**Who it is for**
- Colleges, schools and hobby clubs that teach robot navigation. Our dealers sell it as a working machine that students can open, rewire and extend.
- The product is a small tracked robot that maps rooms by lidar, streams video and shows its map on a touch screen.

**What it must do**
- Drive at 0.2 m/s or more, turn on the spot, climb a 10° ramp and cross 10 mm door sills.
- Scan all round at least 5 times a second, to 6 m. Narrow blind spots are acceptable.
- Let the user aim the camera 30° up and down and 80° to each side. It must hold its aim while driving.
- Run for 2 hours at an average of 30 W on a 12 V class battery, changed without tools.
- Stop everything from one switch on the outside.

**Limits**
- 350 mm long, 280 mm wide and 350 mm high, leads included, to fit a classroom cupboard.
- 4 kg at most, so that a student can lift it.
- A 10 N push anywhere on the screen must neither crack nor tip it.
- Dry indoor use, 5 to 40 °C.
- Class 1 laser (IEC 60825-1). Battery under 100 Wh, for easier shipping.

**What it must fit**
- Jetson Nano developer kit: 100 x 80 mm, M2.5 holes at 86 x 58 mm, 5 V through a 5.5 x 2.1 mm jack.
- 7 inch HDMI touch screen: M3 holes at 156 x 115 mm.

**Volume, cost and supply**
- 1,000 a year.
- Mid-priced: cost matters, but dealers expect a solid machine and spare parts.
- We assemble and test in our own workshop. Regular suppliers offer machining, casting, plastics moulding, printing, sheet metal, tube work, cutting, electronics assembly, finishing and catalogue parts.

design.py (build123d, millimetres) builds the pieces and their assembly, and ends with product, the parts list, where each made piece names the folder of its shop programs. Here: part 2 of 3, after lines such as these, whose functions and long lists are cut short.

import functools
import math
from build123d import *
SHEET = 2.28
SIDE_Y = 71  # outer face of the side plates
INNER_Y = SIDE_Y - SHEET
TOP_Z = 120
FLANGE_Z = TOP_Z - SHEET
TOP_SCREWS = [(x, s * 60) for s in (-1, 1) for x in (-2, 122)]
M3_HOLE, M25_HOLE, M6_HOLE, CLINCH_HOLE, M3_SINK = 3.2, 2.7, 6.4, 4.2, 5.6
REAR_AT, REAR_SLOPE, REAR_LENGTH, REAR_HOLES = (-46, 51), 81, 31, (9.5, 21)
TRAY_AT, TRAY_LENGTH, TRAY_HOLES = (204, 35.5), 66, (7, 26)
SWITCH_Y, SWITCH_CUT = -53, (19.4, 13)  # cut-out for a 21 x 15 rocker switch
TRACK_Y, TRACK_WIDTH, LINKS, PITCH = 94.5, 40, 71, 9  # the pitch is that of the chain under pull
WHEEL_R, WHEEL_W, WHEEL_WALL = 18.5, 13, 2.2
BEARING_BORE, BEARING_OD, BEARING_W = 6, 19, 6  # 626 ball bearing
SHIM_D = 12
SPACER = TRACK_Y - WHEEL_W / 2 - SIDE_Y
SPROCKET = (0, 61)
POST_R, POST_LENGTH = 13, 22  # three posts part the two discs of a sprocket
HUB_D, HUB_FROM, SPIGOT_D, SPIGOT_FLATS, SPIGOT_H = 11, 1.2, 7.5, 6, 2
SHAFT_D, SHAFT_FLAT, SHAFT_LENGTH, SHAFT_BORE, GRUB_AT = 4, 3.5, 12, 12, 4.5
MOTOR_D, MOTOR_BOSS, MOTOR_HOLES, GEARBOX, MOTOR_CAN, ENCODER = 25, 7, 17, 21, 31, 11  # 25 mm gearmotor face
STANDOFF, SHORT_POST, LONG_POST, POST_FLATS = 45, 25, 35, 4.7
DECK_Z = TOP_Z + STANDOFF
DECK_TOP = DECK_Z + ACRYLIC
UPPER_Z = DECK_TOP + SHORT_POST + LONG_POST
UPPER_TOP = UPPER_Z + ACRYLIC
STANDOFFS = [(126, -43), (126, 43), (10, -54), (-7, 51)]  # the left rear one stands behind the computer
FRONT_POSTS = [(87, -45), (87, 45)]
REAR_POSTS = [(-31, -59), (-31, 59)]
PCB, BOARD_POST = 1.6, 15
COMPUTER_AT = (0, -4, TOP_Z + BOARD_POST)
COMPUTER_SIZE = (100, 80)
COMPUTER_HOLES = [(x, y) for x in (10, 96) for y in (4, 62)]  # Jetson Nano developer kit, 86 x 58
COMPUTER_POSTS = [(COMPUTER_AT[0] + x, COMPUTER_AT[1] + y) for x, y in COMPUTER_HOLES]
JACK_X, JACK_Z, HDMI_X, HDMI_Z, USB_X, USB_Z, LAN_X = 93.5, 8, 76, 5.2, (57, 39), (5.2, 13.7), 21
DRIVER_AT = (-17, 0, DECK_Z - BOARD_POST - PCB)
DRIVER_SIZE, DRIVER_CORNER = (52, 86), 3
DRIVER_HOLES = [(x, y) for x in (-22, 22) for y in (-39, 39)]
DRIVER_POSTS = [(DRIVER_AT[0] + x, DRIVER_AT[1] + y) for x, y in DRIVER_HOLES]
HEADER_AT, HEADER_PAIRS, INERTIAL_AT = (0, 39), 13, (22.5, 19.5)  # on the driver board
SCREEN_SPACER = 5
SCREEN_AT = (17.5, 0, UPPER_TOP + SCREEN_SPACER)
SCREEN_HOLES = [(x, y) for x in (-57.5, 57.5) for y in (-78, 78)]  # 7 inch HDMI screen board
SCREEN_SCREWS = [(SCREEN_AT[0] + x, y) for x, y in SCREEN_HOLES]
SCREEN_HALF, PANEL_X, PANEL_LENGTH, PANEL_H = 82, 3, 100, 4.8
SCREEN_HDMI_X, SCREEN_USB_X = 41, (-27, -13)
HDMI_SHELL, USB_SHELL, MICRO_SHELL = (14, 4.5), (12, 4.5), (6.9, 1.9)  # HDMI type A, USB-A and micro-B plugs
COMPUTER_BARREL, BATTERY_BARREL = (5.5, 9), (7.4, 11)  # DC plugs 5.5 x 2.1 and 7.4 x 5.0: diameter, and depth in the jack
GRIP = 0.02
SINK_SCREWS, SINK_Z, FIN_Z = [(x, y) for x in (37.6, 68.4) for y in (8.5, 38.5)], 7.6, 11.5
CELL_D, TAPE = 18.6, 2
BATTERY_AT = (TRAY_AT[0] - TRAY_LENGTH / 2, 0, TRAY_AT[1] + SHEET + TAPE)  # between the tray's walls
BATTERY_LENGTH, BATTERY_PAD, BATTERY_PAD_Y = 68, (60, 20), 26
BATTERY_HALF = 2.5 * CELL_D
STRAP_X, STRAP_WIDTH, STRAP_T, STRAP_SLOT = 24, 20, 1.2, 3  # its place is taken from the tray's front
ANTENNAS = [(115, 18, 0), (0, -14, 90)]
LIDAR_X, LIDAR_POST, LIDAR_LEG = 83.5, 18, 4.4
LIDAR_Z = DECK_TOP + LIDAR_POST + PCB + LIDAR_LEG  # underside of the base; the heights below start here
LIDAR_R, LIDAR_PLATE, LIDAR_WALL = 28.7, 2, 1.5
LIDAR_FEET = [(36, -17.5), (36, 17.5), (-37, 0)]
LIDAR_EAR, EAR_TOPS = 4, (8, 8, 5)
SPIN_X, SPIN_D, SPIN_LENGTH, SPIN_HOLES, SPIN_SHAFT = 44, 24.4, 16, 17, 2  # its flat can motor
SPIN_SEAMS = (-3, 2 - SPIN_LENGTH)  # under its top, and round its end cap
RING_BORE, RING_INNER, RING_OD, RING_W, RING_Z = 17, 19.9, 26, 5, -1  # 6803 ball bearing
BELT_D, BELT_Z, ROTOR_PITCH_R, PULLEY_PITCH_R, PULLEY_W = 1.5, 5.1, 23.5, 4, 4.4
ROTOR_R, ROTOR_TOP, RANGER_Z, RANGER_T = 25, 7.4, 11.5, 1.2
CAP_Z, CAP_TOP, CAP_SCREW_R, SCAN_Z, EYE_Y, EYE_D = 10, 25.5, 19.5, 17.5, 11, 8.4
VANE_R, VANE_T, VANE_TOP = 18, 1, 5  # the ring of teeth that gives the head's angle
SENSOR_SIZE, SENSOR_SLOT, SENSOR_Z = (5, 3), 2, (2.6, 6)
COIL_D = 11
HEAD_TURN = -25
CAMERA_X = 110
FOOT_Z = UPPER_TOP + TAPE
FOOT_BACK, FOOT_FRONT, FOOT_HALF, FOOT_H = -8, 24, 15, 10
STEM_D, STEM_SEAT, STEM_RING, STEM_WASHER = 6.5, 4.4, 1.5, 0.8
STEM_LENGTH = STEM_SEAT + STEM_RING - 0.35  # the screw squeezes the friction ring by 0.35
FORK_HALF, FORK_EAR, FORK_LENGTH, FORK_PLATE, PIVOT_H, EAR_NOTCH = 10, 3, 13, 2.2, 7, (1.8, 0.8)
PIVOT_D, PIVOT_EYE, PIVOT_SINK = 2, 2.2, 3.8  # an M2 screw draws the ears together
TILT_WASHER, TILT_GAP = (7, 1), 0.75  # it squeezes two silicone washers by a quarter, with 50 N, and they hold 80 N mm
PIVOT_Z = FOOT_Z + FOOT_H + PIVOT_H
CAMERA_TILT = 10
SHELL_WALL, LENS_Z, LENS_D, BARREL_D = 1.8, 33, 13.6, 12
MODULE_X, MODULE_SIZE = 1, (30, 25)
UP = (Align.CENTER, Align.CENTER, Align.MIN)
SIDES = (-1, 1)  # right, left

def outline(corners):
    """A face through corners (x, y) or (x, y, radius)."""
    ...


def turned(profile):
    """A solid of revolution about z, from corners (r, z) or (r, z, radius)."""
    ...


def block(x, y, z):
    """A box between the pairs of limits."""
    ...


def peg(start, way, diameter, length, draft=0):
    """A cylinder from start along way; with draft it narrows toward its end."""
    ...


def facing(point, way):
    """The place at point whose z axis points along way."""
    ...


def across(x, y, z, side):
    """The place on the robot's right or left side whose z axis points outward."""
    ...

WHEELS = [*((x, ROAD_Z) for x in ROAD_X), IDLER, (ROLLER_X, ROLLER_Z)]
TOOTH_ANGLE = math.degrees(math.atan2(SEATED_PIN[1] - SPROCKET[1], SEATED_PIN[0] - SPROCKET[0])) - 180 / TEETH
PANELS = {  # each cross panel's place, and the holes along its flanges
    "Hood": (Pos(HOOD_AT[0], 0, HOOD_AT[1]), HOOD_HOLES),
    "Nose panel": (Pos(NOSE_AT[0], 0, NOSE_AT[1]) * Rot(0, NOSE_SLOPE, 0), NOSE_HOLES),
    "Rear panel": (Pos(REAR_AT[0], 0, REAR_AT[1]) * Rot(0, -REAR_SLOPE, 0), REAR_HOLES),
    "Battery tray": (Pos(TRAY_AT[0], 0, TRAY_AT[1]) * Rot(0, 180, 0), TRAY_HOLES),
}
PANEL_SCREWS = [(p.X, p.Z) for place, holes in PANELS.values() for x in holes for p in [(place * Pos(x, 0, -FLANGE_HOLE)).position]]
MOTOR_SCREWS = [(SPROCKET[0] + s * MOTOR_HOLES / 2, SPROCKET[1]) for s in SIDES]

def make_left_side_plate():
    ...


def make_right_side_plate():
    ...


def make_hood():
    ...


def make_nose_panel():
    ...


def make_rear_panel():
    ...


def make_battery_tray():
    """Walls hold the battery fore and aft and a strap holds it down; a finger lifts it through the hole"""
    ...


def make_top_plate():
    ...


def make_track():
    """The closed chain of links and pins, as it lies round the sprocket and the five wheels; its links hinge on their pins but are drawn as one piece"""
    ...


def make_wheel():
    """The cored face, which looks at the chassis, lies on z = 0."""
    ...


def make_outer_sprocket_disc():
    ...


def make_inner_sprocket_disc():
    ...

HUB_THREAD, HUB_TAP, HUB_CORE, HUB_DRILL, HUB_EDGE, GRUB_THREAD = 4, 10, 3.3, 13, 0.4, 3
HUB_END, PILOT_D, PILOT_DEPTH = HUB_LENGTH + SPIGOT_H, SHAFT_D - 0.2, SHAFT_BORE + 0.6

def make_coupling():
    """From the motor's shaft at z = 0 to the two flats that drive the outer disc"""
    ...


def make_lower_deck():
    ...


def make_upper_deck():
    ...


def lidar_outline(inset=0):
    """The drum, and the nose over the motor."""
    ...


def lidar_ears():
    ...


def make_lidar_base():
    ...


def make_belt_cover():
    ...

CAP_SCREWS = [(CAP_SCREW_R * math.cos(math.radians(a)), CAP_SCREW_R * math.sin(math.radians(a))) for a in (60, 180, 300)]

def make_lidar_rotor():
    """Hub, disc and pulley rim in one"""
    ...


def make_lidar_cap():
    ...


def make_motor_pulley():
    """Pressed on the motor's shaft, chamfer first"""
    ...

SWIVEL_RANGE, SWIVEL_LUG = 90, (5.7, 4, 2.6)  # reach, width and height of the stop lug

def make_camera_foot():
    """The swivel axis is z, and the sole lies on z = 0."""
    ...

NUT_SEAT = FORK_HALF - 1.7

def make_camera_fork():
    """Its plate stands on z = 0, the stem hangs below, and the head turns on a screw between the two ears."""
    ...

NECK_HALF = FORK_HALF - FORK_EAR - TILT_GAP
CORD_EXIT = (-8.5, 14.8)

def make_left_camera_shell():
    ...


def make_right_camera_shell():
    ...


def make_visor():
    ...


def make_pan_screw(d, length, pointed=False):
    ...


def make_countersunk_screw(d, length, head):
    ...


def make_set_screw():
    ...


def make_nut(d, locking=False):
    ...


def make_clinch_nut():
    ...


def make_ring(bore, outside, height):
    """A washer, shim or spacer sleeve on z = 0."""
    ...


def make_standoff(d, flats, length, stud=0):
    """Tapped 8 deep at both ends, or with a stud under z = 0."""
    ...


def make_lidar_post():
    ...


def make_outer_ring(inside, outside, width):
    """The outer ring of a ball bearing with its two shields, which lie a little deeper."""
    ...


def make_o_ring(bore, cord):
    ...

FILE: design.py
# ================================================================ bought units
def make_gearmotor():
    """The face that seats on the side plate lies on z = 0"""
    r, can_end = MOTOR_D / 2, -GEARBOX - MOTOR_CAN
    with BuildPart() as motor:
        add(turned([
            (SHAFT_D / 2 + 0.03, 2.5), (MOTOR_BOSS / 2, 2.5), (MOTOR_BOSS / 2, 0), (r, 0, 0.4), (r, -GEARBOX), (r - 0.3, -GEARBOX), (r - 0.3, can_end, 1),
            (3.5, can_end), (3.5, can_end - 2), (r - 0.5, can_end - 2), (r - 0.5, can_end - 2 - PCB), (7, can_end - 2 - PCB),  # encoder board
            (7, can_end - ENCODER + 2), (0, can_end - ENCODER + 2), (0, -6), (SHAFT_D / 2 + 0.03, -6),  # its magnet
        ]))
        add(block((-12, -7.5), (-7, 7), (can_end - ENCODER + 1, can_end - 3)))  # six-way socket
        add([peg((s * MOTOR_HOLES / 2, 0, 0), (0, 0, -1), 3, 5) for s in SIDES], mode=Mode.SUBTRACT)
    return motor.part


def make_gearmotor_shaft():
    r = SHAFT_D / 2 - 0.015
    with BuildPart() as shaft:
        add(turned([(0, -5.9), (r, -5.9), (r, SHAFT_LENGTH - 0.4), (r - 0.4, SHAFT_LENGTH), (0, SHAFT_LENGTH)]))
        add(block((SHAFT_FLAT - SHAFT_D / 2, r), (-r, r), (3.5, SHAFT_LENGTH)), mode=Mode.SUBTRACT)
    return shaft.part


CELL_RISE = CELL_D * math.sin(math.radians(60))


def make_battery():
    """Nine 18650 cells in two rows under a sleeve, with the protection board at one end"""
    with BuildPart() as pack:
        with BuildSketch(Plane.YZ):
            with Locations(*((k * CELL_D, CELL_D / 2) for k in range(-2, 3)), *(((k + 0.5) * CELL_D, CELL_D / 2 + CELL_RISE) for k in range(-2, 2))):
                Circle(CELL_D / 2)
            add(outline([(-2 * CELL_D, 0), (2 * CELL_D, 0), (2.35 * CELL_D, 0.7 * CELL_D), (1.8 * CELL_D, CELL_RISE + 0.8 * CELL_D), (-1.8 * CELL_D, CELL_RISE + 0.8 * CELL_D), (-2.35 * CELL_D, 0.7 * CELL_D)]))
        extrude(amount=BATTERY_LENGTH / 2, both=True)
    return pack.part


def make_battery_strap():
    """Drawn tight over the battery, whose underside is z = 0, and closed under the tray"""
    radius = CELL_D / 2
    half = [(BATTERY_HALF, -TAPE - SHEET, 0.1), (BATTERY_HALF, radius * (1 + math.tan(math.radians(15))), radius),
            (1.5 * CELL_D + radius * math.tan(math.radians(30)), CELL_D + CELL_RISE, radius)]
    inside = outline(half + [(-y, z, r) for y, z, r in reversed(half)])
    with BuildPart() as strap:
        with BuildSketch(Plane.YZ):
            offset(inside, STRAP_T)
            add(inside, mode=Mode.SUBTRACT)
        extrude(amount=STRAP_WIDTH / 2, both=True)
    return strap.part


SWITCH_RIM, SWITCH_BODY, SWITCH_THROW = (21, 15, 2), (18.9, 12.7, 12.5), 20
SWITCH_TABS, SWITCH_TAB = (0, 7), (0.8, 4.8, 7.5)


def make_switch_housing():
    """The rim lies on the panel's face at z = 0, and a wedge at each end snaps behind it"""
    length, width, depth = SWITCH_BODY
    with BuildPart() as housing:
        with BuildSketch():
            RectangleRounded(*SWITCH_RIM[:2], 1)
        extrude(amount=SWITCH_RIM[2])
        chamfer(housing.edges().group_by(Axis.Z)[-1], 0.5)
        add(block((-length / 2, length / 2), (-width / 2, width / 2), (-depth, 0)))
        with BuildSketch(Plane.XZ):
            for s in SIDES:
                add(outline([(s * 9.4, -0.8), (s * 9.7, -SHEET), (s * 10.15, -2.9), (s * 9.4, -8)]))
        extrude(amount=2.9, both=True)
        add(block((-8.45, 8.45), (-5.65, 5.65), (-4.6, SWITCH_RIM[2])), mode=Mode.SUBTRACT)  # well for the rocker
        add(peg((0, -6.1, SWITCH_RIM[2] / 2), (0, 1, 0), 1.3, 12.2), mode=Mode.SUBTRACT)
        with Locations(*((x, 0, -depth - SWITCH_TAB[2]) for x in SWITCH_TABS)):
            Box(*SWITCH_TAB, align=UP)
    return housing.part


def make_switch_rocker():
    reach, dip = 8.3, 1.3
    tip = dip + reach * math.tan(math.radians(SWITCH_THROW / 2))
    with BuildPart() as rocker:
        with BuildSketch(Plane.XZ):
            with Locations(Pos(0, SWITCH_RIM[2] / 2) * Rot(0, 0, -SWITCH_THROW / 2)):
                Circle(reach)
                add(outline([(0, dip), (reach, tip), (reach, -2), (-reach, -2), (-reach, tip)]), mode=Mode.INTERSECT)
        extrude(amount=5.5, both=True)
        add(peg((0, -6.05, SWITCH_RIM[2] / 2), (0, 1, 0), 1.2, 12.1))
    return rocker.part


def make_tape(length, width, thickness=TAPE):
    return Box(length, width, thickness, align=UP)


def make_computer_board():
    """The carrier with its module; the ports look along +y."""
    with BuildPart() as board:
        with BuildSketch():
            RectangleRounded(*COMPUTER_SIZE, 3, align=Align.MIN)
            with Locations(*COMPUTER_HOLES):
                Circle(M25_HOLE / 2, mode=Mode.SUBTRACT)
        extrude(amount=PCB)
        add([block((16, 90), (43, 50), (PCB, 8)), block((18, 88), (2, 46), (6, SINK_Z)), block((42, 64), (12, 42), (PCB, 4))])  # socket, module, wireless card
        add([peg((x, y, 6), (0, 0, -1), 4.5, 2) for x, y in SINK_SCREWS])
        add([peg((x, y, SINK_Z), (0, 0, -1), 2, 3.6) for x, y in SINK_SCREWS], mode=Mode.SUBTRACT)
    return board.part


def make_heat_sink():
    with BuildPart() as sink:
        add(block((23.5, 82.5), (4, 43), (SINK_Z, 24.5)))
        with Locations((53, 23.5, FIN_Z)), GridLocations(4.4, 0, 13, 1):
            Box(3, 39, 13, align=UP, mode=Mode.SUBTRACT)
        with Locations(*((x, y, 24.5) for x, y in SINK_SCREWS)):
            CounterBoreHole(1.1, 2.8, 24.5 - SINK_Z - 1.4)
    return sink.part


def port(x, z, shell, depth=9):
    """The room for a plug's shell in the computer's port edge."""
    return block((x - shell[0] / 2, x + shell[0] / 2), (COMPUTER_SIZE[1] + 1 - depth, COMPUTER_SIZE[1] + 1), (z - shell[1] / 2 + GRIP, z + shell[1] / 2 - GRIP))


def make_computer_ports():
    edge = COMPUTER_SIZE[1] + 1
    with BuildPart() as ports:
        add(block((3, HDMI_X), (edge - 6, edge - 2), (PCB, PCB + 0.3)))
        for x, width, depth, height in [(HDMI_X, 17.4, 17, 17.5), *((x, 14.4, 17, 15.6) for x in USB_X), (LAN_X + 1, 16, 21, 13.5), (6, 7.6, 5.6, 2.8)]:
            add(block((x - width / 2, x + width / 2), (edge - depth, edge), (PCB, PCB + height)))
        add([port(HDMI_X, HDMI_Z, HDMI_SHELL), port(HDMI_X, 15.5, (16, 4.7)), *(port(x, z, USB_SHELL) for x in USB_X for z in USB_Z)], mode=Mode.SUBTRACT)
        add([port(LAN_X + 1, 9, (11.8, 8.4), 14), port(6, PCB + 1.5, MICRO_SHELL, 4)], mode=Mode.SUBTRACT)
    return ports.part


def make_barrel_jack():
    """Stands on z = 0 with its mouth at y = 0, for a 5.5 x 2.1 plug."""
    with BuildPart() as jack:
        add(block((-4.5, 4.5), (-14, 0), (0, 11)))
        add(peg((0, 0, JACK_Z - PCB), (0, -1, 0), COMPUTER_BARREL[0] - 2 * GRIP, COMPUTER_BARREL[1] + 0.5), mode=Mode.SUBTRACT)
    return jack.part


def make_battery_jack():
    """The driver board's jack, likewise, for a 7.4 x 5.0 plug, which cannot enter the computer's 5 V jack"""
    with BuildPart() as jack:
        add(block((-JACK_AXIS, JACK_AXIS), (-JACK_LENGTH, 0), (0, 2 * JACK_AXIS)))
        add(peg((0, 0, JACK_AXIS), (0, -1, 0), BATTERY_BARREL[0] - 2 * GRIP, BATTERY_BARREL[1] + 0.5), mode=Mode.SUBTRACT)
    return jack.part


def make_pin_header(pairs):
    with BuildPart() as header:
        Box(pairs * 2.54, 5.08, 2.5, align=UP)
        with GridLocations(2.54, 2.54, pairs, 2):
            Box(0.64, 0.64, 8.5, align=UP)
    return header.part


def make_screen_board():
    with BuildPart() as board:
        with BuildSketch():
            with Locations((PANEL_X, 0)):
                Rectangle(PANEL_LENGTH + 7, 2 * SCREEN_HALF)
            with Locations((0, SCREEN_HOLES[0][1]), (0, SCREEN_HOLES[1][1])):
                RectangleRounded(2 * SCREEN_HOLES[-1][0] + 8, 8, 3)
            with Locations(*SCREEN_HOLES):
                Circle(M3_HOLE / 2, mode=Mode.SUBTRACT)
        extrude(amount=PCB)
    return board.part


def make_screen_panel():
    with BuildPart() as panel:
        with Locations((PANEL_X, 0, PCB)):
            Box(PANEL_LENGTH, 2 * SCREEN_HALF - 2, PANEL_H, align=UP)
        with Locations(*((PANEL_X + x, s * (SCREEN_HALF - 1), PCB + PANEL_H / 2) for x in (-28, 28) for s in SIDES)):
            Box(2.5, 0.6, 1.4, mode=Mode.SUBTRACT)  # catches of the steel rim
    return panel.part


def make_screen_glass():
    with BuildPart() as glass:
        with BuildSketch(Plane.XY.offset(PCB + PANEL_H)):
            with Locations((PANEL_X, 0)):
                RectangleRounded(PANEL_LENGTH - 0.6, 2 * SCREEN_HALF - 2.6, 1)
        extrude(amount=1.1)
    return glass.part


def make_screen_socket(shell, depth):
    """Hangs under z = 0 with its mouth at y = 0."""
    with BuildPart() as socket:
        add(block((-shell[0] / 2 - 0.5, shell[0] / 2 + 0.5), (0, depth + 1.5), (-shell[1] - 1, 0)))
        add(block((-shell[0] / 2, shell[0] / 2), (0, depth), (GRIP - shell[1] - 0.5, -0.5 - GRIP)), mode=Mode.SUBTRACT)
    return socket.part


def strain_relief(start, way, diameter, length):
    rings = [peg(Vector(start) + Vector(way) * (length * (k + 0.4) / 3), way, diameter, length / 5) for k in range(3)]
    return [peg(start, way, diameter - 1.4, length), *rings]


def make_plug(shell, depth, grip):
    """A straight plug: its shell goes depth into the socket along -z, its grip stands on z = 1."""
    with BuildPart() as plug:
        add(block((-shell[0] / 2, shell[0] / 2), (-shell[1] / 2, shell[1] / 2), (-depth, 1)))
        with BuildSketch(Plane.XY.offset(1)):
            RectangleRounded(*grip[:2], 2.5)
        extrude(amount=grip[2])
        chamfer(plug.edges().group_by(Axis.Z)[-1], 1.2)
        add(strain_relief((0, 0, 1 + grip[2]), (0, 0, 1), grip[1] - 1.5, 6))
    return plug.part


def make_angled_plug(shell, depth, head, body, relief):
    """The shell goes depth into the socket along +y; the head (width, reach, height) turns the lead down through the body (width, thickness, drop)."""
    middle = -1.5 - head[1] + body[1] / 2
    with BuildPart() as plug:
        add(block((-shell[0] / 2, shell[0] / 2), (-1.5, depth), (-shell[1] / 2, shell[1] / 2)))
        with BuildPart():
            add(block((-head[0] / 2, head[0] / 2), (-1.5 - head[1], -1.5), (-head[2] / 2, head[2] / 2)))
            fillet(edges(), head[2] / 4)
        with BuildPart():
            waist = relief[0] / 2 + 0.5
            front = outline([(-body[0] / 2, 0), (-body[0] / 2, -0.65 * body[2], body[0] / 3), (-waist, -body[2]), (waist, -body[2]), (body[0] / 2, -0.65 * body[2], body[0] / 3), (body[0] / 2, 0)])
            extrude(Plane.XZ.offset(-middle) * front, body[1] / 2 - 0.1, both=True)
            fillet(edges().filter_by(Plane.XZ).filter_by(lambda e: e.center().Z < -0.1), body[1] / 6)
        add(strain_relief((0, middle, -body[2]), (0, 0, -1), *relief))
    return plug.part


def make_barrel_plug(barrel, depth):
    """An angled DC plug: the barrel goes into the jack along -z, the lead leaves along -y."""
    r, grip = barrel / 2, barrel / 2 + 1.75
    with BuildPart() as plug:
        add(turned([(0, -depth), (r, -depth), (r, 0.5), (grip, 0.5), (grip, 13, 3), (0, 13)]))
        add([peg((0, 0, 8.5), (0, -1, 0), 7.5, 7), *strain_relief((0, -7, 8.5), (0, -1, 0), 6.5, 7)])
    return plug.part


def make_wire_socket(ways):
    """A side-entry XH socket on z = 0, its mouth at y = 0."""
    half = (ways - 1) * 1.25 + 2.45
    with BuildPart() as socket:
        add(block((-half, half), (-7, 0), (0, 6)))
        add(block((0.8 + GRIP - half, half - 0.8 - GRIP), (-5.5, 0), (0.8, 5.2)), mode=Mode.SUBTRACT)
        add(block((-1, 1), (-5.5, 0), (5, 6)), mode=Mode.SUBTRACT)  # keyway
    return socket.part


def make_wire_plug(ways):
    half = (ways - 1) * 1.25 + 1.65
    with BuildPart() as plug:
        add([block((-half, half), (-5.5, 2.2), (0.8, 5.2)), block((-0.9, 0.9), (-4.5, 2.2), (5, 6))])
    return plug.part


VH_PINS, VH_PIN, VH_DEPTH, VH_HOLE, VH_HALF, VH_WALL = (-1.98, 1.98), 1.14, 13.4, 1.7, 3.9, -7.7  # JST VH, two ways


def vh_pins(size, y):
    return [block((x - size / 2, x + size / 2), y, (3.2 - size / 2, 3.2 + size / 2)) for x in VH_PINS]


def make_supply_socket():
    """A side-entry VH header on z = 0, its pins ending at y = 0, under the tongue that keys and latches its plug"""
    with BuildPart() as socket:
        add([block((-VH_HALF, VH_HALF), (VH_WALL - 3.2, VH_WALL), (0, 8.5)), block((-2.9, 2.9), (VH_WALL, -1.5), (7.3, 8.5)), *vh_pins(VH_PIN, (-VH_DEPTH, 0))])
        with Locations(*((x, -VH_DEPTH, 0) for x in VH_PINS)):
            Box(VH_PIN, VH_PIN, 3.2 + VH_PIN / 2, align=UP)
    return socket.part


def make_supply_plug():
    with BuildPart() as plug:
        add([block((-VH_HALF, VH_HALF), (VH_WALL, 5), (0.3, 7)), block((-2, 2), (-1, 1.5), (7, 9.7)), block((-2, 2), (-6.5, 4.5), (8.7, 9.7))])  # housing and latch
        add(vh_pins(VH_PIN - 2 * GRIP, (VH_WALL, 1)), mode=Mode.SUBTRACT)
    return plug.part


def make_driver_board():
    with BuildPart() as board:
        with BuildSketch():
            RectangleRounded(*DRIVER_SIZE, DRIVER_CORNER)
            with Locations(*DRIVER_HOLES):
                Circle(M25_HOLE / 2, mode=Mode.SUBTRACT)
            for x, y, length, turn in JACK_LUGS:
                with Locations((BATTERY_JACK[0] + x, BATTERY_JACK[1] + y)):
                    SlotOverall(length, 1, turn, mode=Mode.SUBTRACT)
            with Locations(*((SUPPLY_SOCKET[0] + x, SUPPLY_SOCKET[1] + VH_DEPTH) for x in VH_PINS)):
                Circle(VH_HOLE / 2, mode=Mode.SUBTRACT)
        extrude(amount=PCB)
    return board.part


def make_inertial_unit():
    """A nine-axis sensor board on a row of ten pins along y; they are surface-mounted, as the computer's header lies under them"""
    with BuildPart() as unit:
        Box(2.54, 25.4, 2.5, align=UP)
        add([block((-14, 1.4), (-12.7, 12.7), (2.5, 2.5 + PCB)), block((-8, -5), (-1.5, 1.5), (2.5, 3.5 + PCB))])
    return unit.part


def make_lidar_board():
    """The lower half of the ranging set: motor driver, power coil and data receiver."""
    top = -LIDAR_LEG
    with BuildPart() as board:
        with BuildSketch(Plane.XY.offset(top)):
            add([lidar_outline(), lidar_ears()])
            with Locations((SPIN_X, 0)):
                Circle(SPIN_D / 2 + 1, mode=Mode.SUBTRACT)
            with Locations(*LIDAR_FEET):
                Circle(M25_HOLE / 2, mode=Mode.SUBTRACT)
        extrude(amount=-PCB)
        add(peg((0, 0, top), (0, 0, 1), COIL_D, 5))  # coil
    return board.part


def make_lidar_socket():
    return Box(9, 4.5, 3.8, align=UP)


def make_ranger():
    """The upper half of the ranging set: laser, line camera, angle sensor and coil"""
    top = RANGER_Z + RANGER_T
    with BuildPart() as ranger:
        add(peg((0, 0, RANGER_Z), (0, 0, 1), 48, RANGER_T))
        add([peg((x, y, RANGER_Z), (0, 0, 1), 2.4, RANGER_T) for x, y in CAP_SCREWS], mode=Mode.SUBTRACT)
        add([block((-14, 2), (-15.5, 15.5), (top, SCAN_Z + 4.5)), *(peg((-14, s * EYE_Y, SCAN_Z), (-1, 0, 0), 7.4, 7.5) for s in SIDES)])
        add(peg((0, 0, RANGER_Z), (0, 0, -1), COIL_D, RANGER_Z - 1.2))
        with Locations((VANE_R, 0, SENSOR_Z[0])):  # angle sensor
            Box(*SENSOR_SIZE, RANGER_Z - SENSOR_Z[0], align=UP)
            Box(SENSOR_SLOT, SENSOR_SIZE[1], SENSOR_Z[1] - SENSOR_Z[0], align=UP, mode=Mode.SUBTRACT)
    return ranger.part


def make_spin_motor():
    r = SPIN_D / 2
    with BuildPart() as motor:
        add(turned([(1.02, 1.2), (3, 1.2), (3, 0), (r, 0, 0.9), (r, -SPIN_LENGTH, 0.5), (3, -SPIN_LENGTH), (3, -SPIN_LENGTH - 1), (0, -SPIN_LENGTH - 1), (0, -2.2), (1.02, -2.2)]))
        add([peg((0, s * SPIN_HOLES / 2, 0), (0, 0, -1), 2, 3) for s in SIDES], mode=Mode.SUBTRACT)
        add([make_ring(SPIN_D - 0.6, SPIN_D, 0.4).translate((0, 0, z)) for z in SPIN_SEAMS], mode=Mode.SUBTRACT)
        add([block((-8.2, -7.8), (y - 1, y + 1), (-SPIN_LENGTH - 2, -SPIN_LENGTH)) for y in (-4, 4)])  # terminals
    return motor.part


def make_spin_shaft():
    """The end that takes the pulley is knurled 0.04 up."""
    r, knurl = SPIN_SHAFT / 2, SPIN_SHAFT / 2 + 0.02
    return turned([(0, -2.1), (r, -2.1), (r, 2.8), (knurl, 3), (knurl, ROTOR_TOP - 0.2), (0.8, ROTOR_TOP), (0, ROTOR_TOP)])


def make_belt():
    a = math.asin((ROTOR_PITCH_R - PULLEY_PITCH_R) / SPIN_X)
    big, small = (ROTOR_PITCH_R * math.sin(a), ROTOR_PITCH_R * math.cos(a)), (SPIN_X + PULLEY_PITCH_R * math.sin(a), PULLEY_PITCH_R * math.cos(a))
    with BuildPart() as belt:
        with BuildLine() as middle:
            Line(big, small)
            ThreePointArc(small, (SPIN_X + PULLEY_PITCH_R, 0), (small[0], -small[1]))
            Line((small[0], -small[1]), (big[0], -big[1]))
            ThreePointArc((big[0], -big[1]), (-ROTOR_PITCH_R, 0), big)
        with BuildSketch(Plane(origin=(*big, 0), z_dir=(math.cos(a), -math.sin(a), 0))):
            Circle(BELT_D / 2)
        sweep(path=middle.wire())
    return belt.part


LENS_FRONT = 30


def make_camera_module():
    """A 1080p USB camera board with its M12 lens."""
    with BuildPart() as module:
        add(block((MODULE_X, MODULE_X + PCB), (-MODULE_SIZE[0] / 2, MODULE_SIZE[0] / 2), (LENS_Z - MODULE_SIZE[1] / 2, LENS_Z + MODULE_SIZE[1] / 2)))
        add([block((MODULE_X + PCB, 10.5), (-7, 7), (LENS_Z - 7, LENS_Z + 7)), block((MODULE_X - 3, MODULE_X), (-4, 4), (LENS_Z - 11, LENS_Z - 7))])
        add([peg((10.5, 0, LENS_Z), (1, 0, 0), BARREL_D, 15), peg((25, 0, LENS_Z), (1, 0, 0), LENS_D, LENS_FRONT - 25)])
        chamfer(module.edges().filter_by(GeomType.CIRCLE).sort_by(Axis.X)[-1], 0.5)
        add(peg((LENS_FRONT, 0, LENS_Z), (-1, 0, 0), 8.6, 1.2), mode=Mode.SUBTRACT)
    return module.part


def make_lens_glass():
    with BuildPart() as lens:
        add(peg((LENS_FRONT - 1.2, 0, LENS_Z), (1, 0, 0), 8.6, 0.8))
        fillet(lens.edges().sort_by(Axis.X)[-1], 0.6)
    return lens.part


# ================================================================ places
FLIP = Rot(180, 0, 0)
LIDAR = Pos(LIDAR_X, 0, LIDAR_Z)
HEAD = LIDAR * Rot(0, 0, HEAD_TURN)
CAMERA = Pos(CAMERA_X, 0, PIVOT_Z) * Rot(0, CAMERA_TILT, 0)
COMPUTER, SCREEN, DRIVER = Pos(*COMPUTER_AT), Pos(*SCREEN_AT), Pos(*DRIVER_AT)
SWITCH = PANELS["Rear panel"][0] * Pos(REAR_LENGTH / 2, SWITCH_Y, 0)
PORT_Y = COMPUTER_AT[1] + COMPUTER_SIZE[1] + 1
AXLES = [(x, z, side) for side in SIDES for x, z in WHEELS]
WHEEL_Y = TRACK_Y - WHEEL_W / 2
DISC_FACE = POST_LENGTH / 2 + SHEET
LIDAR_POSTS = [(LIDAR_X + x, y) for x, y in LIDAR_FEET]
POSTS = FRONT_POSTS + REAR_POSTS
SERIAL_PORTS, USB_PORTS = ([(COMPUTER_AT[0] + x, COMPUTER_AT[2] + z) for x in USB_X] for z in USB_Z)
# Sockets of the driver board: mouth (x, y) on the board, and the turn that makes it look outward.
BATTERY_JACK, SWITCH_SOCKET, MOTOR_SOCKETS = (-27, 26, 90), (-26, 12, 90), [(-26, -24, 90), (-26, -5, 90)]
SUPPLY_SOCKET, LINK_SOCKET = (-5, -43, 180), (26, -8, -90)
JACK_LENGTH, JACK_AXIS = 14.5, 6
JACK_LUGS = [(13.5, 0, 3, 90), (7, 0, 3, 90), (5, -5, 2.5, 0), (5, 5, 2.5, 0)]  # plus, minus and two of the shell: x and y from the mouth, length and turn of each slot


def on_driver(x, y, turn=0):
    return DRIVER * Pos(x, y, PCB) * Rot(0, 0, turn)


def sprocket(y, side, inward=False):
    """A place on a sprocket's axis, turned to mesh with the track; z points outward."""
    return across(SPROCKET[0], y, SPROCKET[1], side) * Rot(0, 0, -side * TOOTH_ANGLE) * (FLIP if inward else Pos())


def sprocket_posts(y, side, inward=False):
    return [sprocket(y, side) * Rot(0, 0, angle) * Pos(POST_R, 0, 0) * (FLIP if inward else Pos()) for angle in (0, 120, 240)]


# ================================================================ lists for the product
def names(piece, first, last=None):
    return [f"{piece}-{k}" for k in range(first, (last or first) + 1)]


def thread(d, start, end, male=False):
    return {"male": male, "d": d, "pitch": {2: 0.4, 2.5: 0.45, 3: 0.5, 4: 0.7}[d], "from": list(start), "to": list(end)}


def tapped_ends(d, length, stud=0):
    return [thread(d, (0, 0, length), (0, 0, length - 8)), thread(d, (0, 0, 0), (0, 0, -stud), True) if stud else thread(d, (0, 0, 0), (0, 0, 8))]


def made(name, material, finish, **more):
    return {name: {"folder": name.lower().replace(" ", "_"), "material": material, "finish": finish, **more}}


def bought(name, what, finish=None, material=None, grams=None, **more):
    return {name: {"bought": what, **{k: v for k, v in dict(finish=finish, material=material, grams=grams).items() if v}, **more}}


def put(copies, way=(0, 0, 1), travel=30, **more):
    return {"put": [copies] if isinstance(copies, str) else copies, "from": list(way), "travel": travel, **more}


def group(name, steps, way=(0, 0, 1), travel=40, **more):
    """Built aside, then put in as one."""
    return [{"group": name, "steps": steps}, put("@" + name, way, travel, **more)]


def lead(d, points, finish="black plastic", first="chassis"):
    """A cable through points, which leaves the body first and ends on the chassis."""
    ways = [(Vector(points[min(k + 1, len(points) - 1)]) - Vector(points[max(k - 1, 0)])).normalized() for k in range(len(points))]
    return {"d": d, "finish": finish, "through": [[first if k < 2 else "chassis", [round(v, 1) for v in p], [round(v, 2) for v in way]] for k, (p, way) in enumerate(zip(points, ways))]}


def point(place, *at):
    return tuple((place * Pos(*at)).position)


if __name__ == "__main__":
    wheel, sunk, clinch = make_wheel(), make_countersunk_screw(3, 6, M3_SINK), make_clinch_nut()
    outer_ring, inner_ring, shim, spacer = make_outer_ring(10.2, BEARING_OD, BEARING_W), make_ring(BEARING_BORE, 10.2, BEARING_W), make_ring(BEARING_BORE, SHIM_D, WHEEL_W - 2 * BEARING_W), make_ring(6.2, 10, SPACER)
    motor, shaft, grub, hub_washer, sprocket_post = make_gearmotor(), make_gearmotor_shaft(), make_set_screw(), make_ring(4.3, 9, 0.8), make_standoff(3, POST_FLATS, POST_LENGTH)
    standoff, short_post, long_post = make_standoff(3, POST_FLATS, STANDOFF), make_standoff(3, POST_FLATS, SHORT_POST), make_standoff(3, POST_FLATS, LONG_POST, 6)
    board_post, lidar_post, screen_spacer = make_standoff(2.5, POST_FLATS, BOARD_POST, 6), make_lidar_post(), make_ring(3.2, 7, SCREEN_SPACER)
    usb_plug, micro_socket = make_plug(USB_SHELL, 8.5, (15.5, 8, 17)), make_screen_socket(MICRO_SHELL, 4)
    socket_6, plug_6, antenna, lidar_socket = make_wire_socket(6), make_wire_plug(6), make_tape(8, 24, 0.3), make_lidar_socket()
    hub_face = TRACK_Y + DISC_FACE
    assembly = Compound(children=[
        Pos() * make_right_side_plate(),  # Right side plate-1
        Pos() * make_left_side_plate(),  # Left side plate-1
        PANELS["Hood"][0] * make_hood(),  # Hood-1
        PANELS["Nose panel"][0] * make_nose_panel(),  # Nose panel-1
        PANELS["Rear panel"][0] * make_rear_panel(),  # Rear panel-1
        PANELS["Battery tray"][0] * make_battery_tray(),  # Battery tray-1
        Pos(0, 0, FLANGE_Z) * make_top_plate(),  # Top plate-1
        *[across(x, INNER_Y - SHEET, z, s) * FLIP * clinch for s in SIDES for x, z in PANEL_SCREWS],  # Clinch nut
        *[Pos(x, y, FLANGE_Z - SHEET) * FLIP * clinch for x, y in TOP_SCREWS],  # Clinch nut

        *[across(x, SIDE_Y, z, s) * sunk for s in SIDES for x, z in PANEL_SCREWS + MOTOR_SCREWS],  # Countersunk screw, thread lock
        *[Pos(x, y, TOP_Z) * make_pan_screw(3, 6) for x, y in TOP_SCREWS],  # Plate screw, thread lock
        *[Pos(BATTERY_AT[0], s * BATTERY_PAD_Y, BATTERY_AT[2] - TAPE) * make_tape(*BATTERY_PAD) for s in SIDES],  # Battery pad
        Pos(*BATTERY_AT) * make_battery(),  # Battery-1
        Pos(TRAY_AT[0] - STRAP_X, *BATTERY_AT[1:]) * make_battery_strap(),  # Battery strap-1
        SWITCH * make_switch_housing(),  # Power switch-1
        SWITCH * make_switch_rocker(),  # Power switch rocker-1

        *[across(x, WHEEL_Y, z, s) * wheel for x, z, s in AXLES],  # Wheel
        *[across(x, WHEEL_Y + y, z, s) * outer_ring for x, z, s in AXLES for y in (0, WHEEL_W - BEARING_W)],  # Wheel bearing outer ring
        *[across(x, WHEEL_Y + y, z, s) * inner_ring for x, z, s in AXLES for y in (0, WHEEL_W - BEARING_W)],  # Wheel bearing inner ring
        *[across(x, WHEEL_Y + BEARING_W, z, s) * shim for x, z, s in AXLES],  # Shim ring
        *[across(x, SIDE_Y, z, s) * spacer for x, z, s in AXLES],  # Axle spacer
        *[across(x, WHEEL_Y + WHEEL_W, z, s) * make_pan_screw(6, 40) for x, z, s in AXLES],  # Axle screw
        *[across(x, INNER_Y, z, s) * FLIP * make_nut(6, locking=True) for x, z, s in AXLES],  # Axle lock nut
        *[across(SPROCKET[0], INNER_Y, SPROCKET[1], s) * motor for s in SIDES],  # Gearmotor
        *[sprocket(INNER_Y, s) * shaft for s in SIDES],  # Gearmotor shaft
        *[sprocket(SIDE_Y + HUB_FROM, s) * make_coupling() for s in SIDES],  # Coupling
        *[sprocket(SIDE_Y + HUB_FROM + GRUB_AT, s) * Pos(HUB_D / 2, 0, 0) * Rot(0, 90, 0) * grub for s in SIDES],  # Set screw, thread lock
        *[sprocket(hub_face - SHEET, s) * make_outer_sprocket_disc() for s in SIDES],  # Outer sprocket disc
        *[sprocket(TRACK_Y - POST_LENGTH / 2, s, inward=True) * make_inner_sprocket_disc() for s in SIDES],  # Inner sprocket disc
        *[place * sprocket_post for s in SIDES for place in sprocket_posts(TRACK_Y - POST_LENGTH / 2, s)],  # Sprocket post
        *[place * sunk for s in SIDES for place in sprocket_posts(hub_face, s) + sprocket_posts(TRACK_Y - DISC_FACE, s, inward=True)],  # Countersunk screw, thread lock
        *[sprocket(hub_face, s) * hub_washer for s in SIDES],  # Hub washer
        *[sprocket(hub_face + 0.8, s) * make_pan_screw(4, 10) for s in SIDES],  # Hub screw, thread lock
        *[Pos(0, s * TRACK_Y, 0) * make_track() for s in SIDES],  # Track

        *[Pos(x, y, TOP_Z) * standoff for x, y in STANDOFFS],  # Deck standoff
        *[Pos(x, y, FLANGE_Z) * FLIP * make_pan_screw(3, 6) for x, y in STANDOFFS],  # Plate screw, thread lock
        *[Pos(x, y, TOP_Z) * board_post for x, y in COMPUTER_POSTS],  # Board post
        *[Pos(x, y, FLANGE_Z) * FLIP * make_nut(2.5) for x, y in COMPUTER_POSTS],  # Post nut
        COMPUTER * make_computer_board(),  # Computer board-1
        COMPUTER * make_heat_sink(),  # Computer heat sink-1
        *[COMPUTER * Pos(x, y, SINK_Z + 1.4) * make_pan_screw(2, 4) for x, y in SINK_SCREWS],  # Heat sink screw
        COMPUTER * make_computer_ports(),  # Computer ports-1
        COMPUTER * Pos(JACK_X, COMPUTER_SIZE[1] + 1, PCB) * make_barrel_jack(),  # Computer jack-1
        COMPUTER * Pos(4, 33, PCB) * Rot(0, 0, 90) * make_pin_header(20),  # Computer header-1
        COMPUTER * Pos(96, 24, PCB) * Rot(0, 0, 90) * make_pin_header(10),  # Computer button header-1
        *[Pos(x, y, COMPUTER_AT[2] + PCB) * make_pan_screw(2.5, 8) for x, y in COMPUTER_POSTS],  # Board screw
        *[Pos(x, y, TOP_Z) * Rot(0, 0, turn) * antenna for x, y, turn in ANTENNAS],  # Film antenna

        Pos(0, 0, DECK_Z) * make_lower_deck(),  # Lower deck-1
        *[Pos(x, y, DECK_TOP) * make_pan_screw(3, 10) for x, y in STANDOFFS],  # Deck screw
        *[Pos(x, y, DECK_Z) * FLIP * make_standoff(2.5, POST_FLATS, BOARD_POST) for x, y in DRIVER_POSTS],  # Driver post
        *[Pos(x, y, DECK_TOP) * make_pan_screw(2.5, 10) for x, y in DRIVER_POSTS],  # Driver post screw
        DRIVER * make_driver_board(),  # Driver board-1
        *[Pos(x, y, DRIVER_AT[2]) * FLIP * make_pan_screw(2.5, 8) for x, y in DRIVER_POSTS],  # Nylon screw
        on_driver(*BATTERY_JACK) * make_battery_jack(),  # Battery jack-1
        *[on_driver(*at) * socket_6 for at in MOTOR_SOCKETS],  # Motor socket
        on_driver(*LINK_SOCKET) * make_wire_socket(4),  # Four-way socket-1
        on_driver(*SWITCH_SOCKET) * make_wire_socket(2),  # Two-way socket-1
        on_driver(*SUPPLY_SOCKET) * make_supply_socket(),  # Supply socket-1
        on_driver(*HEADER_AT) * make_pin_header(HEADER_PAIRS),  # Expansion header-1
        on_driver(*INERTIAL_AT) * make_inertial_unit(),  # Inertial unit-1

        *[Pos(x, y, DECK_TOP) * lidar_post for x, y in LIDAR_POSTS],  # Lidar post
        *[Pos(x, y, DECK_Z) * FLIP * make_pan_screw(2.5, 10) for x, y in LIDAR_POSTS],  # Lidar foot screw
        LIDAR * make_lidar_board(),  # Lidar board-1
        *[LIDAR * Pos(21, s * 18, -LIDAR_LEG) * Rot(0, 0, -s * 26) * lidar_socket for s in SIDES],  # Lidar board socket
        LIDAR * make_lidar_base(),  # Lidar base-1
        LIDAR * Pos(0, 0, LIDAR_PLATE) * make_belt_cover(),  # Belt cover-1
        *[LIDAR * Pos(x, y, EAR_TOPS[0]) * make_pan_screw(2.5, 20) for x, y in LIDAR_FEET[:2]],  # Lidar front screw
        LIDAR * Pos(*LIDAR_FEET[2], EAR_TOPS[2]) * make_pan_screw(2.5, 16),  # Lidar rear screw-1
        LIDAR * Pos(SPIN_X, 0, 0) * make_spin_motor(),  # Lidar motor-1
        LIDAR * Pos(SPIN_X, 0, 0) * make_spin_shaft(),  # Lidar motor shaft-1
        *[LIDAR * Pos(SPIN_X, s * SPIN_HOLES / 2, LIDAR_PLATE) * make_pan_screw(2, 4) for s in SIDES],  # Lidar motor screw
        LIDAR * Pos(SPIN_X, 0, 0) * make_motor_pulley(),  # Motor pulley-1
        LIDAR * Pos(0, 0, BELT_Z) * make_belt(),  # Lidar belt-1
        LIDAR * Pos(0, 0, RING_Z) * make_outer_ring(RING_INNER, RING_OD, RING_W),  # Lidar bearing outer ring-1
        LIDAR * Pos(0, 0, RING_Z) * make_ring(RING_BORE, RING_INNER, RING_W),  # Lidar bearing inner ring-1
        HEAD * make_lidar_rotor(),  # Lidar rotor-1
        HEAD * make_ranger(),  # Lidar ranging module-1
        HEAD * make_lidar_cap(),  # Lidar cap-1
        *[HEAD * Pos(x, y, RANGER_Z + RANGER_T + LIDAR_WALL) * make_pan_screw(2.2, 8, pointed=True) for x, y in CAP_SCREWS],  # Cap screw

        *[Pos(x, y, DECK_TOP + LONG_POST) * FLIP * long_post for x, y in FRONT_POSTS],  # Long post
        *[Pos(x, y, DECK_TOP + SHORT_POST) * long_post for x, y in REAR_POSTS],  # Long post
        *[Pos(x, y, DECK_TOP + LONG_POST) * short_post for x, y in FRONT_POSTS],  # Short post
        *[Pos(x, y, DECK_TOP) * short_post for x, y in REAR_POSTS],  # Short post
        *[Pos(x, y, DECK_Z) * FLIP * make_pan_screw(3, 10) for x, y in POSTS],  # Deck screw
        Pos(0, 0, UPPER_Z) * make_upper_deck(),  # Upper deck-1
        *[Pos(x, y, UPPER_TOP) * make_pan_screw(3, 10) for x, y in POSTS],  # Deck screw
        *[Pos(x, y, UPPER_TOP) * screen_spacer for x, y in SCREEN_SCREWS],  # Screen spacer
        SCREEN * make_screen_board(),  # Screen board-1
        SCREEN * make_screen_panel(),  # Screen panel-1
        SCREEN * make_screen_glass(),  # Screen glass-1
        SCREEN * Pos(SCREEN_HDMI_X, -SCREEN_HALF, 0) * make_screen_socket(HDMI_SHELL, 8),  # Screen HDMI socket-1
        *[SCREEN * Pos(x, -SCREEN_HALF, 0) * micro_socket for x in SCREEN_USB_X],  # Screen USB socket
        *[Pos(x, y, SCREEN_AT[2] + PCB) * make_pan_screw(3, 16) for x, y in SCREEN_SCREWS],  # Screen screw
        *[Pos(x, y, UPPER_Z) * FLIP * make_nut(3) for x, y in SCREEN_SCREWS],  # Screen nut

        Pos(CAMERA_X + 1.5, 0, UPPER_TOP) * make_tape(17, 28),  # Camera tape-1
        Pos(CAMERA_X, 0, FOOT_Z) * make_camera_foot(),  # Camera foot-1
        Pos(CAMERA_X, 0, FOOT_Z + FOOT_H) * make_camera_fork(),  # Camera fork-1
        Pos(CAMERA_X, 0, FOOT_Z + FOOT_H - (STEM_SEAT + STEM_LENGTH) / 2) * make_o_ring(STEM_D, STEM_RING),  # Friction ring-1
        Pos(CAMERA_X, 0, FOOT_Z + FOOT_H - STEM_LENGTH) * FLIP * make_ring(3.2, 9, STEM_WASHER),  # Swivel washer-1
        Pos(CAMERA_X, 0, FOOT_Z + FOOT_H - STEM_LENGTH - STEM_WASHER) * FLIP * make_pan_screw(2.9, 6.5, pointed=True),  # Swivel screw-1
        CAMERA * make_left_camera_shell(),  # Left camera shell-1
        CAMERA * make_right_camera_shell(),  # Right camera shell-1
        across(CAMERA_X, FORK_HALF, PIVOT_Z, -1) * make_countersunk_screw(PIVOT_D, 2 * FORK_HALF, PIVOT_SINK),  # Tilt screw-1
        across(CAMERA_X, NUT_SEAT, PIVOT_Z, 1) * make_nut(PIVOT_D),  # Tilt nut-1
        *[across(CAMERA_X, NECK_HALF, PIVOT_Z, s) * make_ring(PIVOT_EYE, *TILT_WASHER) for s in SIDES],  # Tilt friction washer
        CAMERA * make_visor(),  # Visor-1
        CAMERA * make_camera_module(),  # Camera module-1
        CAMERA * make_lens_glass(),  # Camera lens-1
        CAMERA * facing((CORD_EXIT[0] + 1.5, 0, CORD_EXIT[1] + 1.5), (1, 0, 1)) * make_ring(3.2, 5.6, 2),  # Camera cord stop-1

        SCREEN * Pos(SCREEN_HDMI_X, -SCREEN_HALF, -0.5 - HDMI_SHELL[1] / 2) * make_angled_plug(HDMI_SHELL, 7.5, (20, 16, 9.5), (20, 11, 16), (9.5, 7.5)),  # Angled HDMI plug-1
        SCREEN * Pos(SCREEN_USB_X[0], -SCREEN_HALF, -0.5 - MICRO_SHELL[1] / 2) * make_angled_plug(MICRO_SHELL, 3.7, (11, 13, 7), (9, 6.5, 8), (5.5, 6)),  # Angled USB plug-1
        across(HDMI_X, PORT_Y, COMPUTER_AT[2] + HDMI_Z, 1) * make_plug(HDMI_SHELL, 8.5, (20, 10, 20)),  # HDMI plug-1
        *[across(x, PORT_Y, z, 1) * usb_plug for x, z in USB_PORTS],  # USB plug
        *[across(x, PORT_Y, z, 1) * usb_plug for x, z in SERIAL_PORTS],  # USB serial plug
        across(JACK_X, PORT_Y, COMPUTER_AT[2] + JACK_Z, 1) * Rot(0, 0, 90) * make_barrel_plug(*COMPUTER_BARREL),  # Barrel plug-1
        on_driver(*BATTERY_JACK) * Pos(0, 0, JACK_AXIS) * Rot(-90, 0, 0) * Rot(0, 0, 180) * make_barrel_plug(*BATTERY_BARREL),  # Battery plug-1
        *[on_driver(*at) * plug_6 for at in MOTOR_SOCKETS],  # Motor plug
        on_driver(*LINK_SOCKET) * make_wire_plug(4),  # Four-way plug-1
        on_driver(*SWITCH_SOCKET) * make_wire_plug(2),  # Two-way plug-1
        on_driver(*SUPPLY_SOCKET) * make_supply_plug(),  # Supply plug-1
    ])

    BLUE, BLACK, ALUMINIUM = "#0f5cc0 anodised", "#232427 plastic", "aluminium 5052-H32"
    COMPUTER_UNIT, SCREEN_UNIT = "Jetson Nano developer kit 5 V 10 W, 4 GB, with wireless card", "7 inch HDMI touch screen 1024 x 600, 5 V 2.5 W"
    GEARMOTOR, SPIN_MOTOR = "gear motor 25 mm, 12 V, 45:1, 130 rpm, 0.59 N m stall, with Hall encoder", "small brushed DC motor 310, 5 V, 4500 rpm, with knurled shaft"
    RANGING_SET, CAMERA_UNIT = "lidar ranging set 5 V 1 W, 8 m, 3860 samples a second, class 1 laser, with angle encoder", "USB camera module 1080p 5 V 1 W with M12 lens"
    ROCKER_SWITCH = "rectangular rocker switch 21 x 15, cut-out 19.2 x 13, 1-pole, 6 A"
    pieces = {}
    for entry in [
        *(made(name, ALUMINIUM, BLUE) for name in ("Right side plate", "Left side plate", *PANELS, "Top plate", "Outer sprocket disc", "Inner sprocket disc")),
        made("Coupling", "aluminium 6061-T6", "#1c1c1e anodised", threads=[thread(HUB_THREAD, (0, 0, HUB_END), (0, 0, HUB_END - HUB_TAP)), thread(GRUB_THREAD, (HUB_D / 2, 0, GRUB_AT), (SHAFT_D / 2, 0, GRUB_AT))]),
        made("Wheel", "PA6-GF30", "#2b2c2f plastic"),
        made("Lower deck", "acrylic", "#0b2ad0 plastic"),  # both decks are tinted and translucent
        made("Upper deck", "acrylic", "#141419 plastic"),
        *(made(name, "ABS", "#111214 plastic") for name in ("Lidar base", "Belt cover", "Lidar rotor", "Lidar cap")),
        made("Motor pulley", "brass C360", "brass"),
        *(made(name, "ABS", "#38393d plastic") for name in ("Camera foot", "Camera fork", "Left camera shell", "Right camera shell")),
        made("Visor", "ABS", "#5560e8 plastic"),
        made("Driver board", "FR4", "black plastic"),
        bought("Clinch nut", "CLINCH M3"),
        bought("Countersunk screw, thread lock", "countersunk screw ISO 7046 M3 x 6, cross recess", "nickel", "steel", threads=[thread(3, (0, 0, -1.3), (0, 0, -6), True)]),
        *(bought(name, what, "nickel") for name, what in [
            ("Plate screw, thread lock", "ISO7045 M3x6"), ("Deck screw", "ISO7045 M3x10"), ("Screen screw", "ISO7045 M3x16"), ("Screen nut", "ISO4032 M3"),
            ("Board screw", "ISO7045 M2.5x8"), ("Post nut", "ISO4032 M2.5"), ("Driver post screw", "ISO7045 M2.5x10"), ("Lidar foot screw", "ISO7045 M2.5x10"), ("Lidar front screw", "ISO7045 M2.5x20"),
            ("Lidar rear screw", "ISO7045 M2.5x16"), ("Lidar motor screw", "ISO7045 M2x4"), ("Heat sink screw", "ISO7045 M2x4"), ("Axle screw", "ISO7045 M6x40"), ("Axle lock nut", "ISO7040 M6"),
            ("Hub screw, thread lock", "ISO7045 M4x10"), ("Hub washer", "ISO7089 M4"), ("Swivel screw", "TAPPING 2.9x6.5"), ("Cap screw", "TAPPING 2.2x8")]),
        bought("Set screw, thread lock", "ISO4026 M3x4"),
        bought("Tilt screw", "countersunk screw ISO 7046 M2 x 20, cross recess, with nylon locking patch", "blackened steel", "steel", threads=[thread(PIVOT_D, (0, 0, -0.9), (0, 0, -2 * FORK_HALF), True)]),
        bought("Tilt nut", "ISO4032 M2", "blackened steel"),
        bought("Swivel washer", "large or penny washer ISO7093 M3, 9 x 0.8, zinc steel", "zinc steel", "steel"),
        bought("Friction ring", "ORING 6.5x1.5"),
        bought("Tilt friction washer", "silicone rubber washer 2.2 x 7 x 1, 50 Shore A, self-adhesive", "black rubber", "silicone"),
        *(bought(f"Wheel bearing {ring} ring", "BEARING 626") for ring in ("outer", "inner")),
        *(bought(f"Lidar bearing {ring} ring", "BEARING 6803") for ring in ("outer", "inner")),
        bought("Shim ring", "shim ring 6 x 12 x 1, steel, DIN 988", "steel", "steel"),
        bought("Axle spacer", "round spacer M6 x 17, bore 6.2, outside 10, zinc-plated steel", "zinc steel", "steel"),
        bought("Screen spacer", "round spacer M3 x 5, bore 3.2, outside 7, nylon", "white plastic", "PA6"),
        bought("Sprocket post", "hexagon standoff M3 x 22, female-female, aluminium", "#1c1c1e anodised", "aluminium", threads=tapped_ends(3, POST_LENGTH)),
        bought("Deck standoff", "hexagon standoff M3 x 45, female-female, brass", "brass", "brass", threads=tapped_ends(3, STANDOFF)),
        bought("Short post", "hexagon standoff M3 x 25, female-female, brass", "brass", "brass", threads=tapped_ends(3, SHORT_POST)),
        bought("Long post", "male-female hexagon standoff M3 x 35 + 6, brass", "brass", "brass", threads=tapped_ends(3, LONG_POST, 6)),
        bought("Board post", "male-female hexagon standoff M2.5 x 15 + 6, nylon", "white plastic", "PA6", threads=tapped_ends(2.5, BOARD_POST, 6)),
        bought("Driver post", "hexagon standoff M2.5 x 15, female-female, nylon", "white plastic", "PA6", threads=[thread(2.5, (0, 0, 0), (0, 0, BOARD_POST))]),
        bought("Nylon screw", "pan head screw M2.5 x 8, cross recess, nylon", "white plastic", "PA6", threads=[thread(2.5, (0, 0, 0), (0, 0, -8), True)]),  # one hangs over the computer's bare header
        bought("Lidar post", "round standoff M2.5 x 18, female-female, aluminium", "#1c1c1e anodised", "aluminium", threads=tapped_ends(2.5, LIDAR_POST)),
        bought("Track", "model tank track chain, 40 wide, pitch 9, 71 acetal links on headed steel pins, knurled and pressed in", "#303135 plastic", "acetal (POM)", 147),
        bought("Gearmotor", GEARMOTOR, "zinc steel", "steel", 98, threads=[thread(3, (s * MOTOR_HOLES / 2, 0, 0), (s * MOTOR_HOLES / 2, 0, -5)) for s in SIDES]),
        bought("Gearmotor shaft", GEARMOTOR, "steel", "steel", 2),
        bought("Lidar motor", SPIN_MOTOR, "#26272a paint", "steel", 24, threads=[thread(2, (0, s * SPIN_HOLES / 2, 0), (0, s * SPIN_HOLES / 2, -3)) for s in SIDES]),
        bought("Lidar motor shaft", SPIN_MOTOR, "steel", "steel", 0.3),
        bought("Lidar belt", "round drive belt 1.5 mm, endless, 175 long", "black rubber", "polyurethane", 0.4, flexible=True),
        # The lidar's optics and its two boards are taken as one bought set
        bought("Lidar board", RANGING_SET, "#6f7468 plastic", "FR4", 14),
        bought("Lidar board socket", RANGING_SET, "white plastic", "PA6", 0.2),
        bought("Lidar ranging module", RANGING_SET, BLACK, "FR4", 22),
        bought("Battery", "lithium battery pack 11.1 V 8.4 Ah, 3S3P 18650, with protection board and thermistor", BLACK, "lithium cells", 450),
        bought("Battery pad", "foam strip 60 x 20 x 2, self-adhesive on one side", "black foam", "foam", 0.4),
        bought("Battery strap", "hook-and-loop strap 20 x 300", "black fabric", "fabric", 5),
        bought("Power switch", ROCKER_SWITCH, BLACK, "PA6", 2.8),
        bought("Power switch rocker", ROCKER_SWITCH, BLACK, "PA6", 0.9),
        bought("Camera tape", "self-adhesive acrylic foam mounting pad 17 x 28", "black foam", "foam", 1),
        bought("Computer board", COMPUTER_UNIT, "#24402c plastic", "FR4", 55, threads=[thread(2, (x, y, SINK_Z), (x, y, SINK_Z - 3.6)) for x, y in SINK_SCREWS]),
        bought("Computer heat sink", COMPUTER_UNIT, "#17181a anodised", "aluminium", 60),
        bought("Computer ports", COMPUTER_UNIT, "nickel", "steel", 24),
        *(bought(name, COMPUTER_UNIT, BLACK, "PBT", 2) for name in ("Computer jack", "Computer header", "Computer button header")),
        bought("Film antenna", "self-adhesive film antenna 2.4 and 5 GHz with coaxial U.FL lead", "#b08a5a plastic", "polyimide", 0.1),
        bought("Screen board", SCREEN_UNIT, "#5fae8c plastic", "FR4", 70),
        bought("Screen panel", SCREEN_UNIT, "stainless steel", "steel", 150),
        bought("Screen glass", SCREEN_UNIT, "#55585a plastic", "glass", 45),
        bought("Screen HDMI socket", SCREEN_UNIT, "brass", "steel", 1.5),
        bought("Screen USB socket", SCREEN_UNIT, "nickel", "steel", 0.3),
        bought("Camera module", CAMERA_UNIT, "#151517 plastic", "FR4", 12),
        bought("Camera cord stop", "cord stop moulded on the camera's lead", BLACK, "PVC", 0.1),
        bought("Camera lens", CAMERA_UNIT, "#3b3550 plastic", "glass", 0.2),
        bought("Battery jack", "DC board jack 7.4 x 5.0, 10 A", "nickel", "PBT", 4),
        bought("Motor socket", "XH socket, 6 ways, side entry, 3 A", "white plastic", "PA6", 0.7),
        bought("Four-way socket", "XH socket, 4 ways, side entry, 3 A", "white plastic", "PA6", 0.5),
        bought("Two-way socket", "XH socket, 2 ways, side entry, 3 A", "white plastic", "PA6", 0.3),
        bought("Supply socket", "VH socket, 2 ways, side entry, 10 A", "white plastic", "PA6", 0.9),
        bought("Expansion header", "pin header 2 x 13, 2.54 mm", BLACK, "PBT", 2),
        bought("Inertial unit", "nine-axis inertial module MPU-9250, 3.3 V, I2C, on a surface-mount pin header", "#1d3f9a plastic", "FR4", 3),
        # The grams of each plug include its lead
        bought("Motor plug", "XH plug, 6 ways, 3 A, on the motor's lead", "white plastic", "PA6", 6),
        bought("Four-way plug", "XH plug, 4 ways, 3 A, on its lead", "white plastic", "PA6", 4),
        bought("Two-way plug", "XH plug, 2 ways, 3 A, on the switch's 26 AWG lead", "white plastic", "PA6", 1.5),
        bought("Supply plug", "VH plug, 2 ways, 10 A, on its 18 AWG lead", "white plastic", "PA6", 4),
        bought("Barrel plug", "angled DC plug 5.5 x 2.1, 8 A, moulded on its 18 AWG lead", BLACK, "PVC", 10),
        bought("Battery plug", "angled DC plug 7.4 x 5.0, 10 A, moulded on its 18 AWG lead", BLACK, "PVC", 13),
        bought("USB plug", "USB-A plug, moulded on its lead", BLACK, "PVC", 18),
        bought("USB serial plug", "USB-A plug with a 3.3 V serial converter inside, moulded on its lead", BLACK, "PVC", 18),
        bought("Angled USB plug", "angled micro-B USB plug, moulded on its lead", BLACK, "PVC", 6),
        bought("HDMI plug", "HDMI plug, moulded on its lead", BLACK, "PVC", 30),
        bought("Angled HDMI plug", "angled HDMI plug, moulded on its lead", BLACK, "PVC", 32),
    ]:
        pieces.update(entry)

    SIDE_NAMES, WHEEL_NAMES = ("right", "left"), ("rear road wheel", "middle road wheel", "front road wheel", "idler", "top roller")
    wheel_names = [f"{side} {name}" for side in SIDE_NAMES for name in WHEEL_NAMES]
    per_side = len(PANEL_SCREWS) + len(MOTOR_SCREWS)
    disc_screws = [names("Countersunk screw, thread lock", 2 * per_side + 6 * k + 1, 2 * per_side + 6 * k + 6) for k in (0, 1)]
    bodies = {
        "chassis": ["Right side plate-1"],
        **{f"{side} sprocket": [f"{piece}-{k + 1}" for piece in ("Coupling", "Gearmotor shaft", "Set screw, thread lock", "Outer sprocket disc", "Inner sprocket disc", "Hub washer", "Hub screw, thread lock")]
           + names("Sprocket post", 3 * k + 1, 3 * k + 3) + disc_screws[k] for k, side in enumerate(SIDE_NAMES)},
        **{name: [f"Wheel-{k + 1}", *names("Wheel bearing outer ring", 2 * k + 1, 2 * k + 2)] for k, name in enumerate(wheel_names)},
        "lidar head": ["Lidar rotor-1", "Lidar bearing inner ring-1", "Lidar ranging module-1", "Lidar cap-1", *names("Cap screw", 1, 3)],
        "lidar motor": ["Lidar motor shaft-1", "Motor pulley-1"],
        "power switch": ["Power switch rocker-1"],
        "camera fork": ["Camera fork-1", "Swivel washer-1", "Swivel screw-1", "Tilt screw-1", "Tilt nut-1"],
        "camera head": ["Left camera shell-1", "Right camera shell-1", "Visor-1", "Camera module-1", "Camera lens-1", "Camera cord stop-1", *names("Tilt friction washer", 1, 2)],
    }

    def hinge(name, at, axis, on="chassis", moves=None, **more):
        return {"name": name, "type": "hinge", "on": on, "moves": moves or name, "at": list(at), "axis": list(axis), **more}

    TILT_RANGE = (-45, 30)
    joints = [
        *(hinge(f"{side} sprocket", (SPROCKET[0], s * TRACK_Y, SPROCKET[1]), (0, 1, 0)) for s, side in zip(SIDES, SIDE_NAMES)),
        *(hinge(name, (x, s * TRACK_Y, z), (0, 1, 0)) for name, (x, z, s) in zip(wheel_names, AXLES)),
        hinge("lidar head", point(LIDAR, 0, 0, 0), (0, 0, 1)),
        hinge("lidar motor", point(LIDAR, SPIN_X, 0, 0), (0, 0, 1)),
        hinge("power switch", point(SWITCH, 0, 0, SWITCH_RIM[2] / 2), (0, 1, 0), range=[-SWITCH_THROW, 0], holds_by=["Power switch-1", "Power switch rocker-1"]),
        hinge("camera swivel", (CAMERA_X, 0, FOOT_Z + FOOT_H), (0, 0, 1), moves="camera fork", range=[-SWIVEL_RANGE, SWIVEL_RANGE], holds_by=["Friction ring-1", "Swivel washer-1"]),
        hinge("camera tilt", (CAMERA_X, 0, PIVOT_Z), (0, 1, 0), "camera fork", "camera head", range=list(TILT_RANGE), holds_by=["Tilt friction washer-1", "Camera fork-1"]),
    ]

    flange_nuts = {panel: [f"Clinch nut-{s * len(PANEL_SCREWS) + 2 * k + n}" for s in (0, 1) for n in (1, 2)] for k, panel in enumerate(PANELS)}
    top_nuts = [names("Clinch nut", 2 * len(PANEL_SCREWS) + 2 * k + 1, 2 * len(PANEL_SCREWS) + 2 * k + 2) for k in (0, 1)]
    DRIVER_PARTS = ["Battery jack-1", "Expansion header-1", "Inertial unit-1", *names("Motor socket", 1, 2), "Four-way socket-1", "Two-way socket-1", "Supply socket-1"]
    COMPUTER_PLUGS = ["HDMI plug-1", *names("USB plug", 1, 2), *names("USB serial plug", 1, 2)]
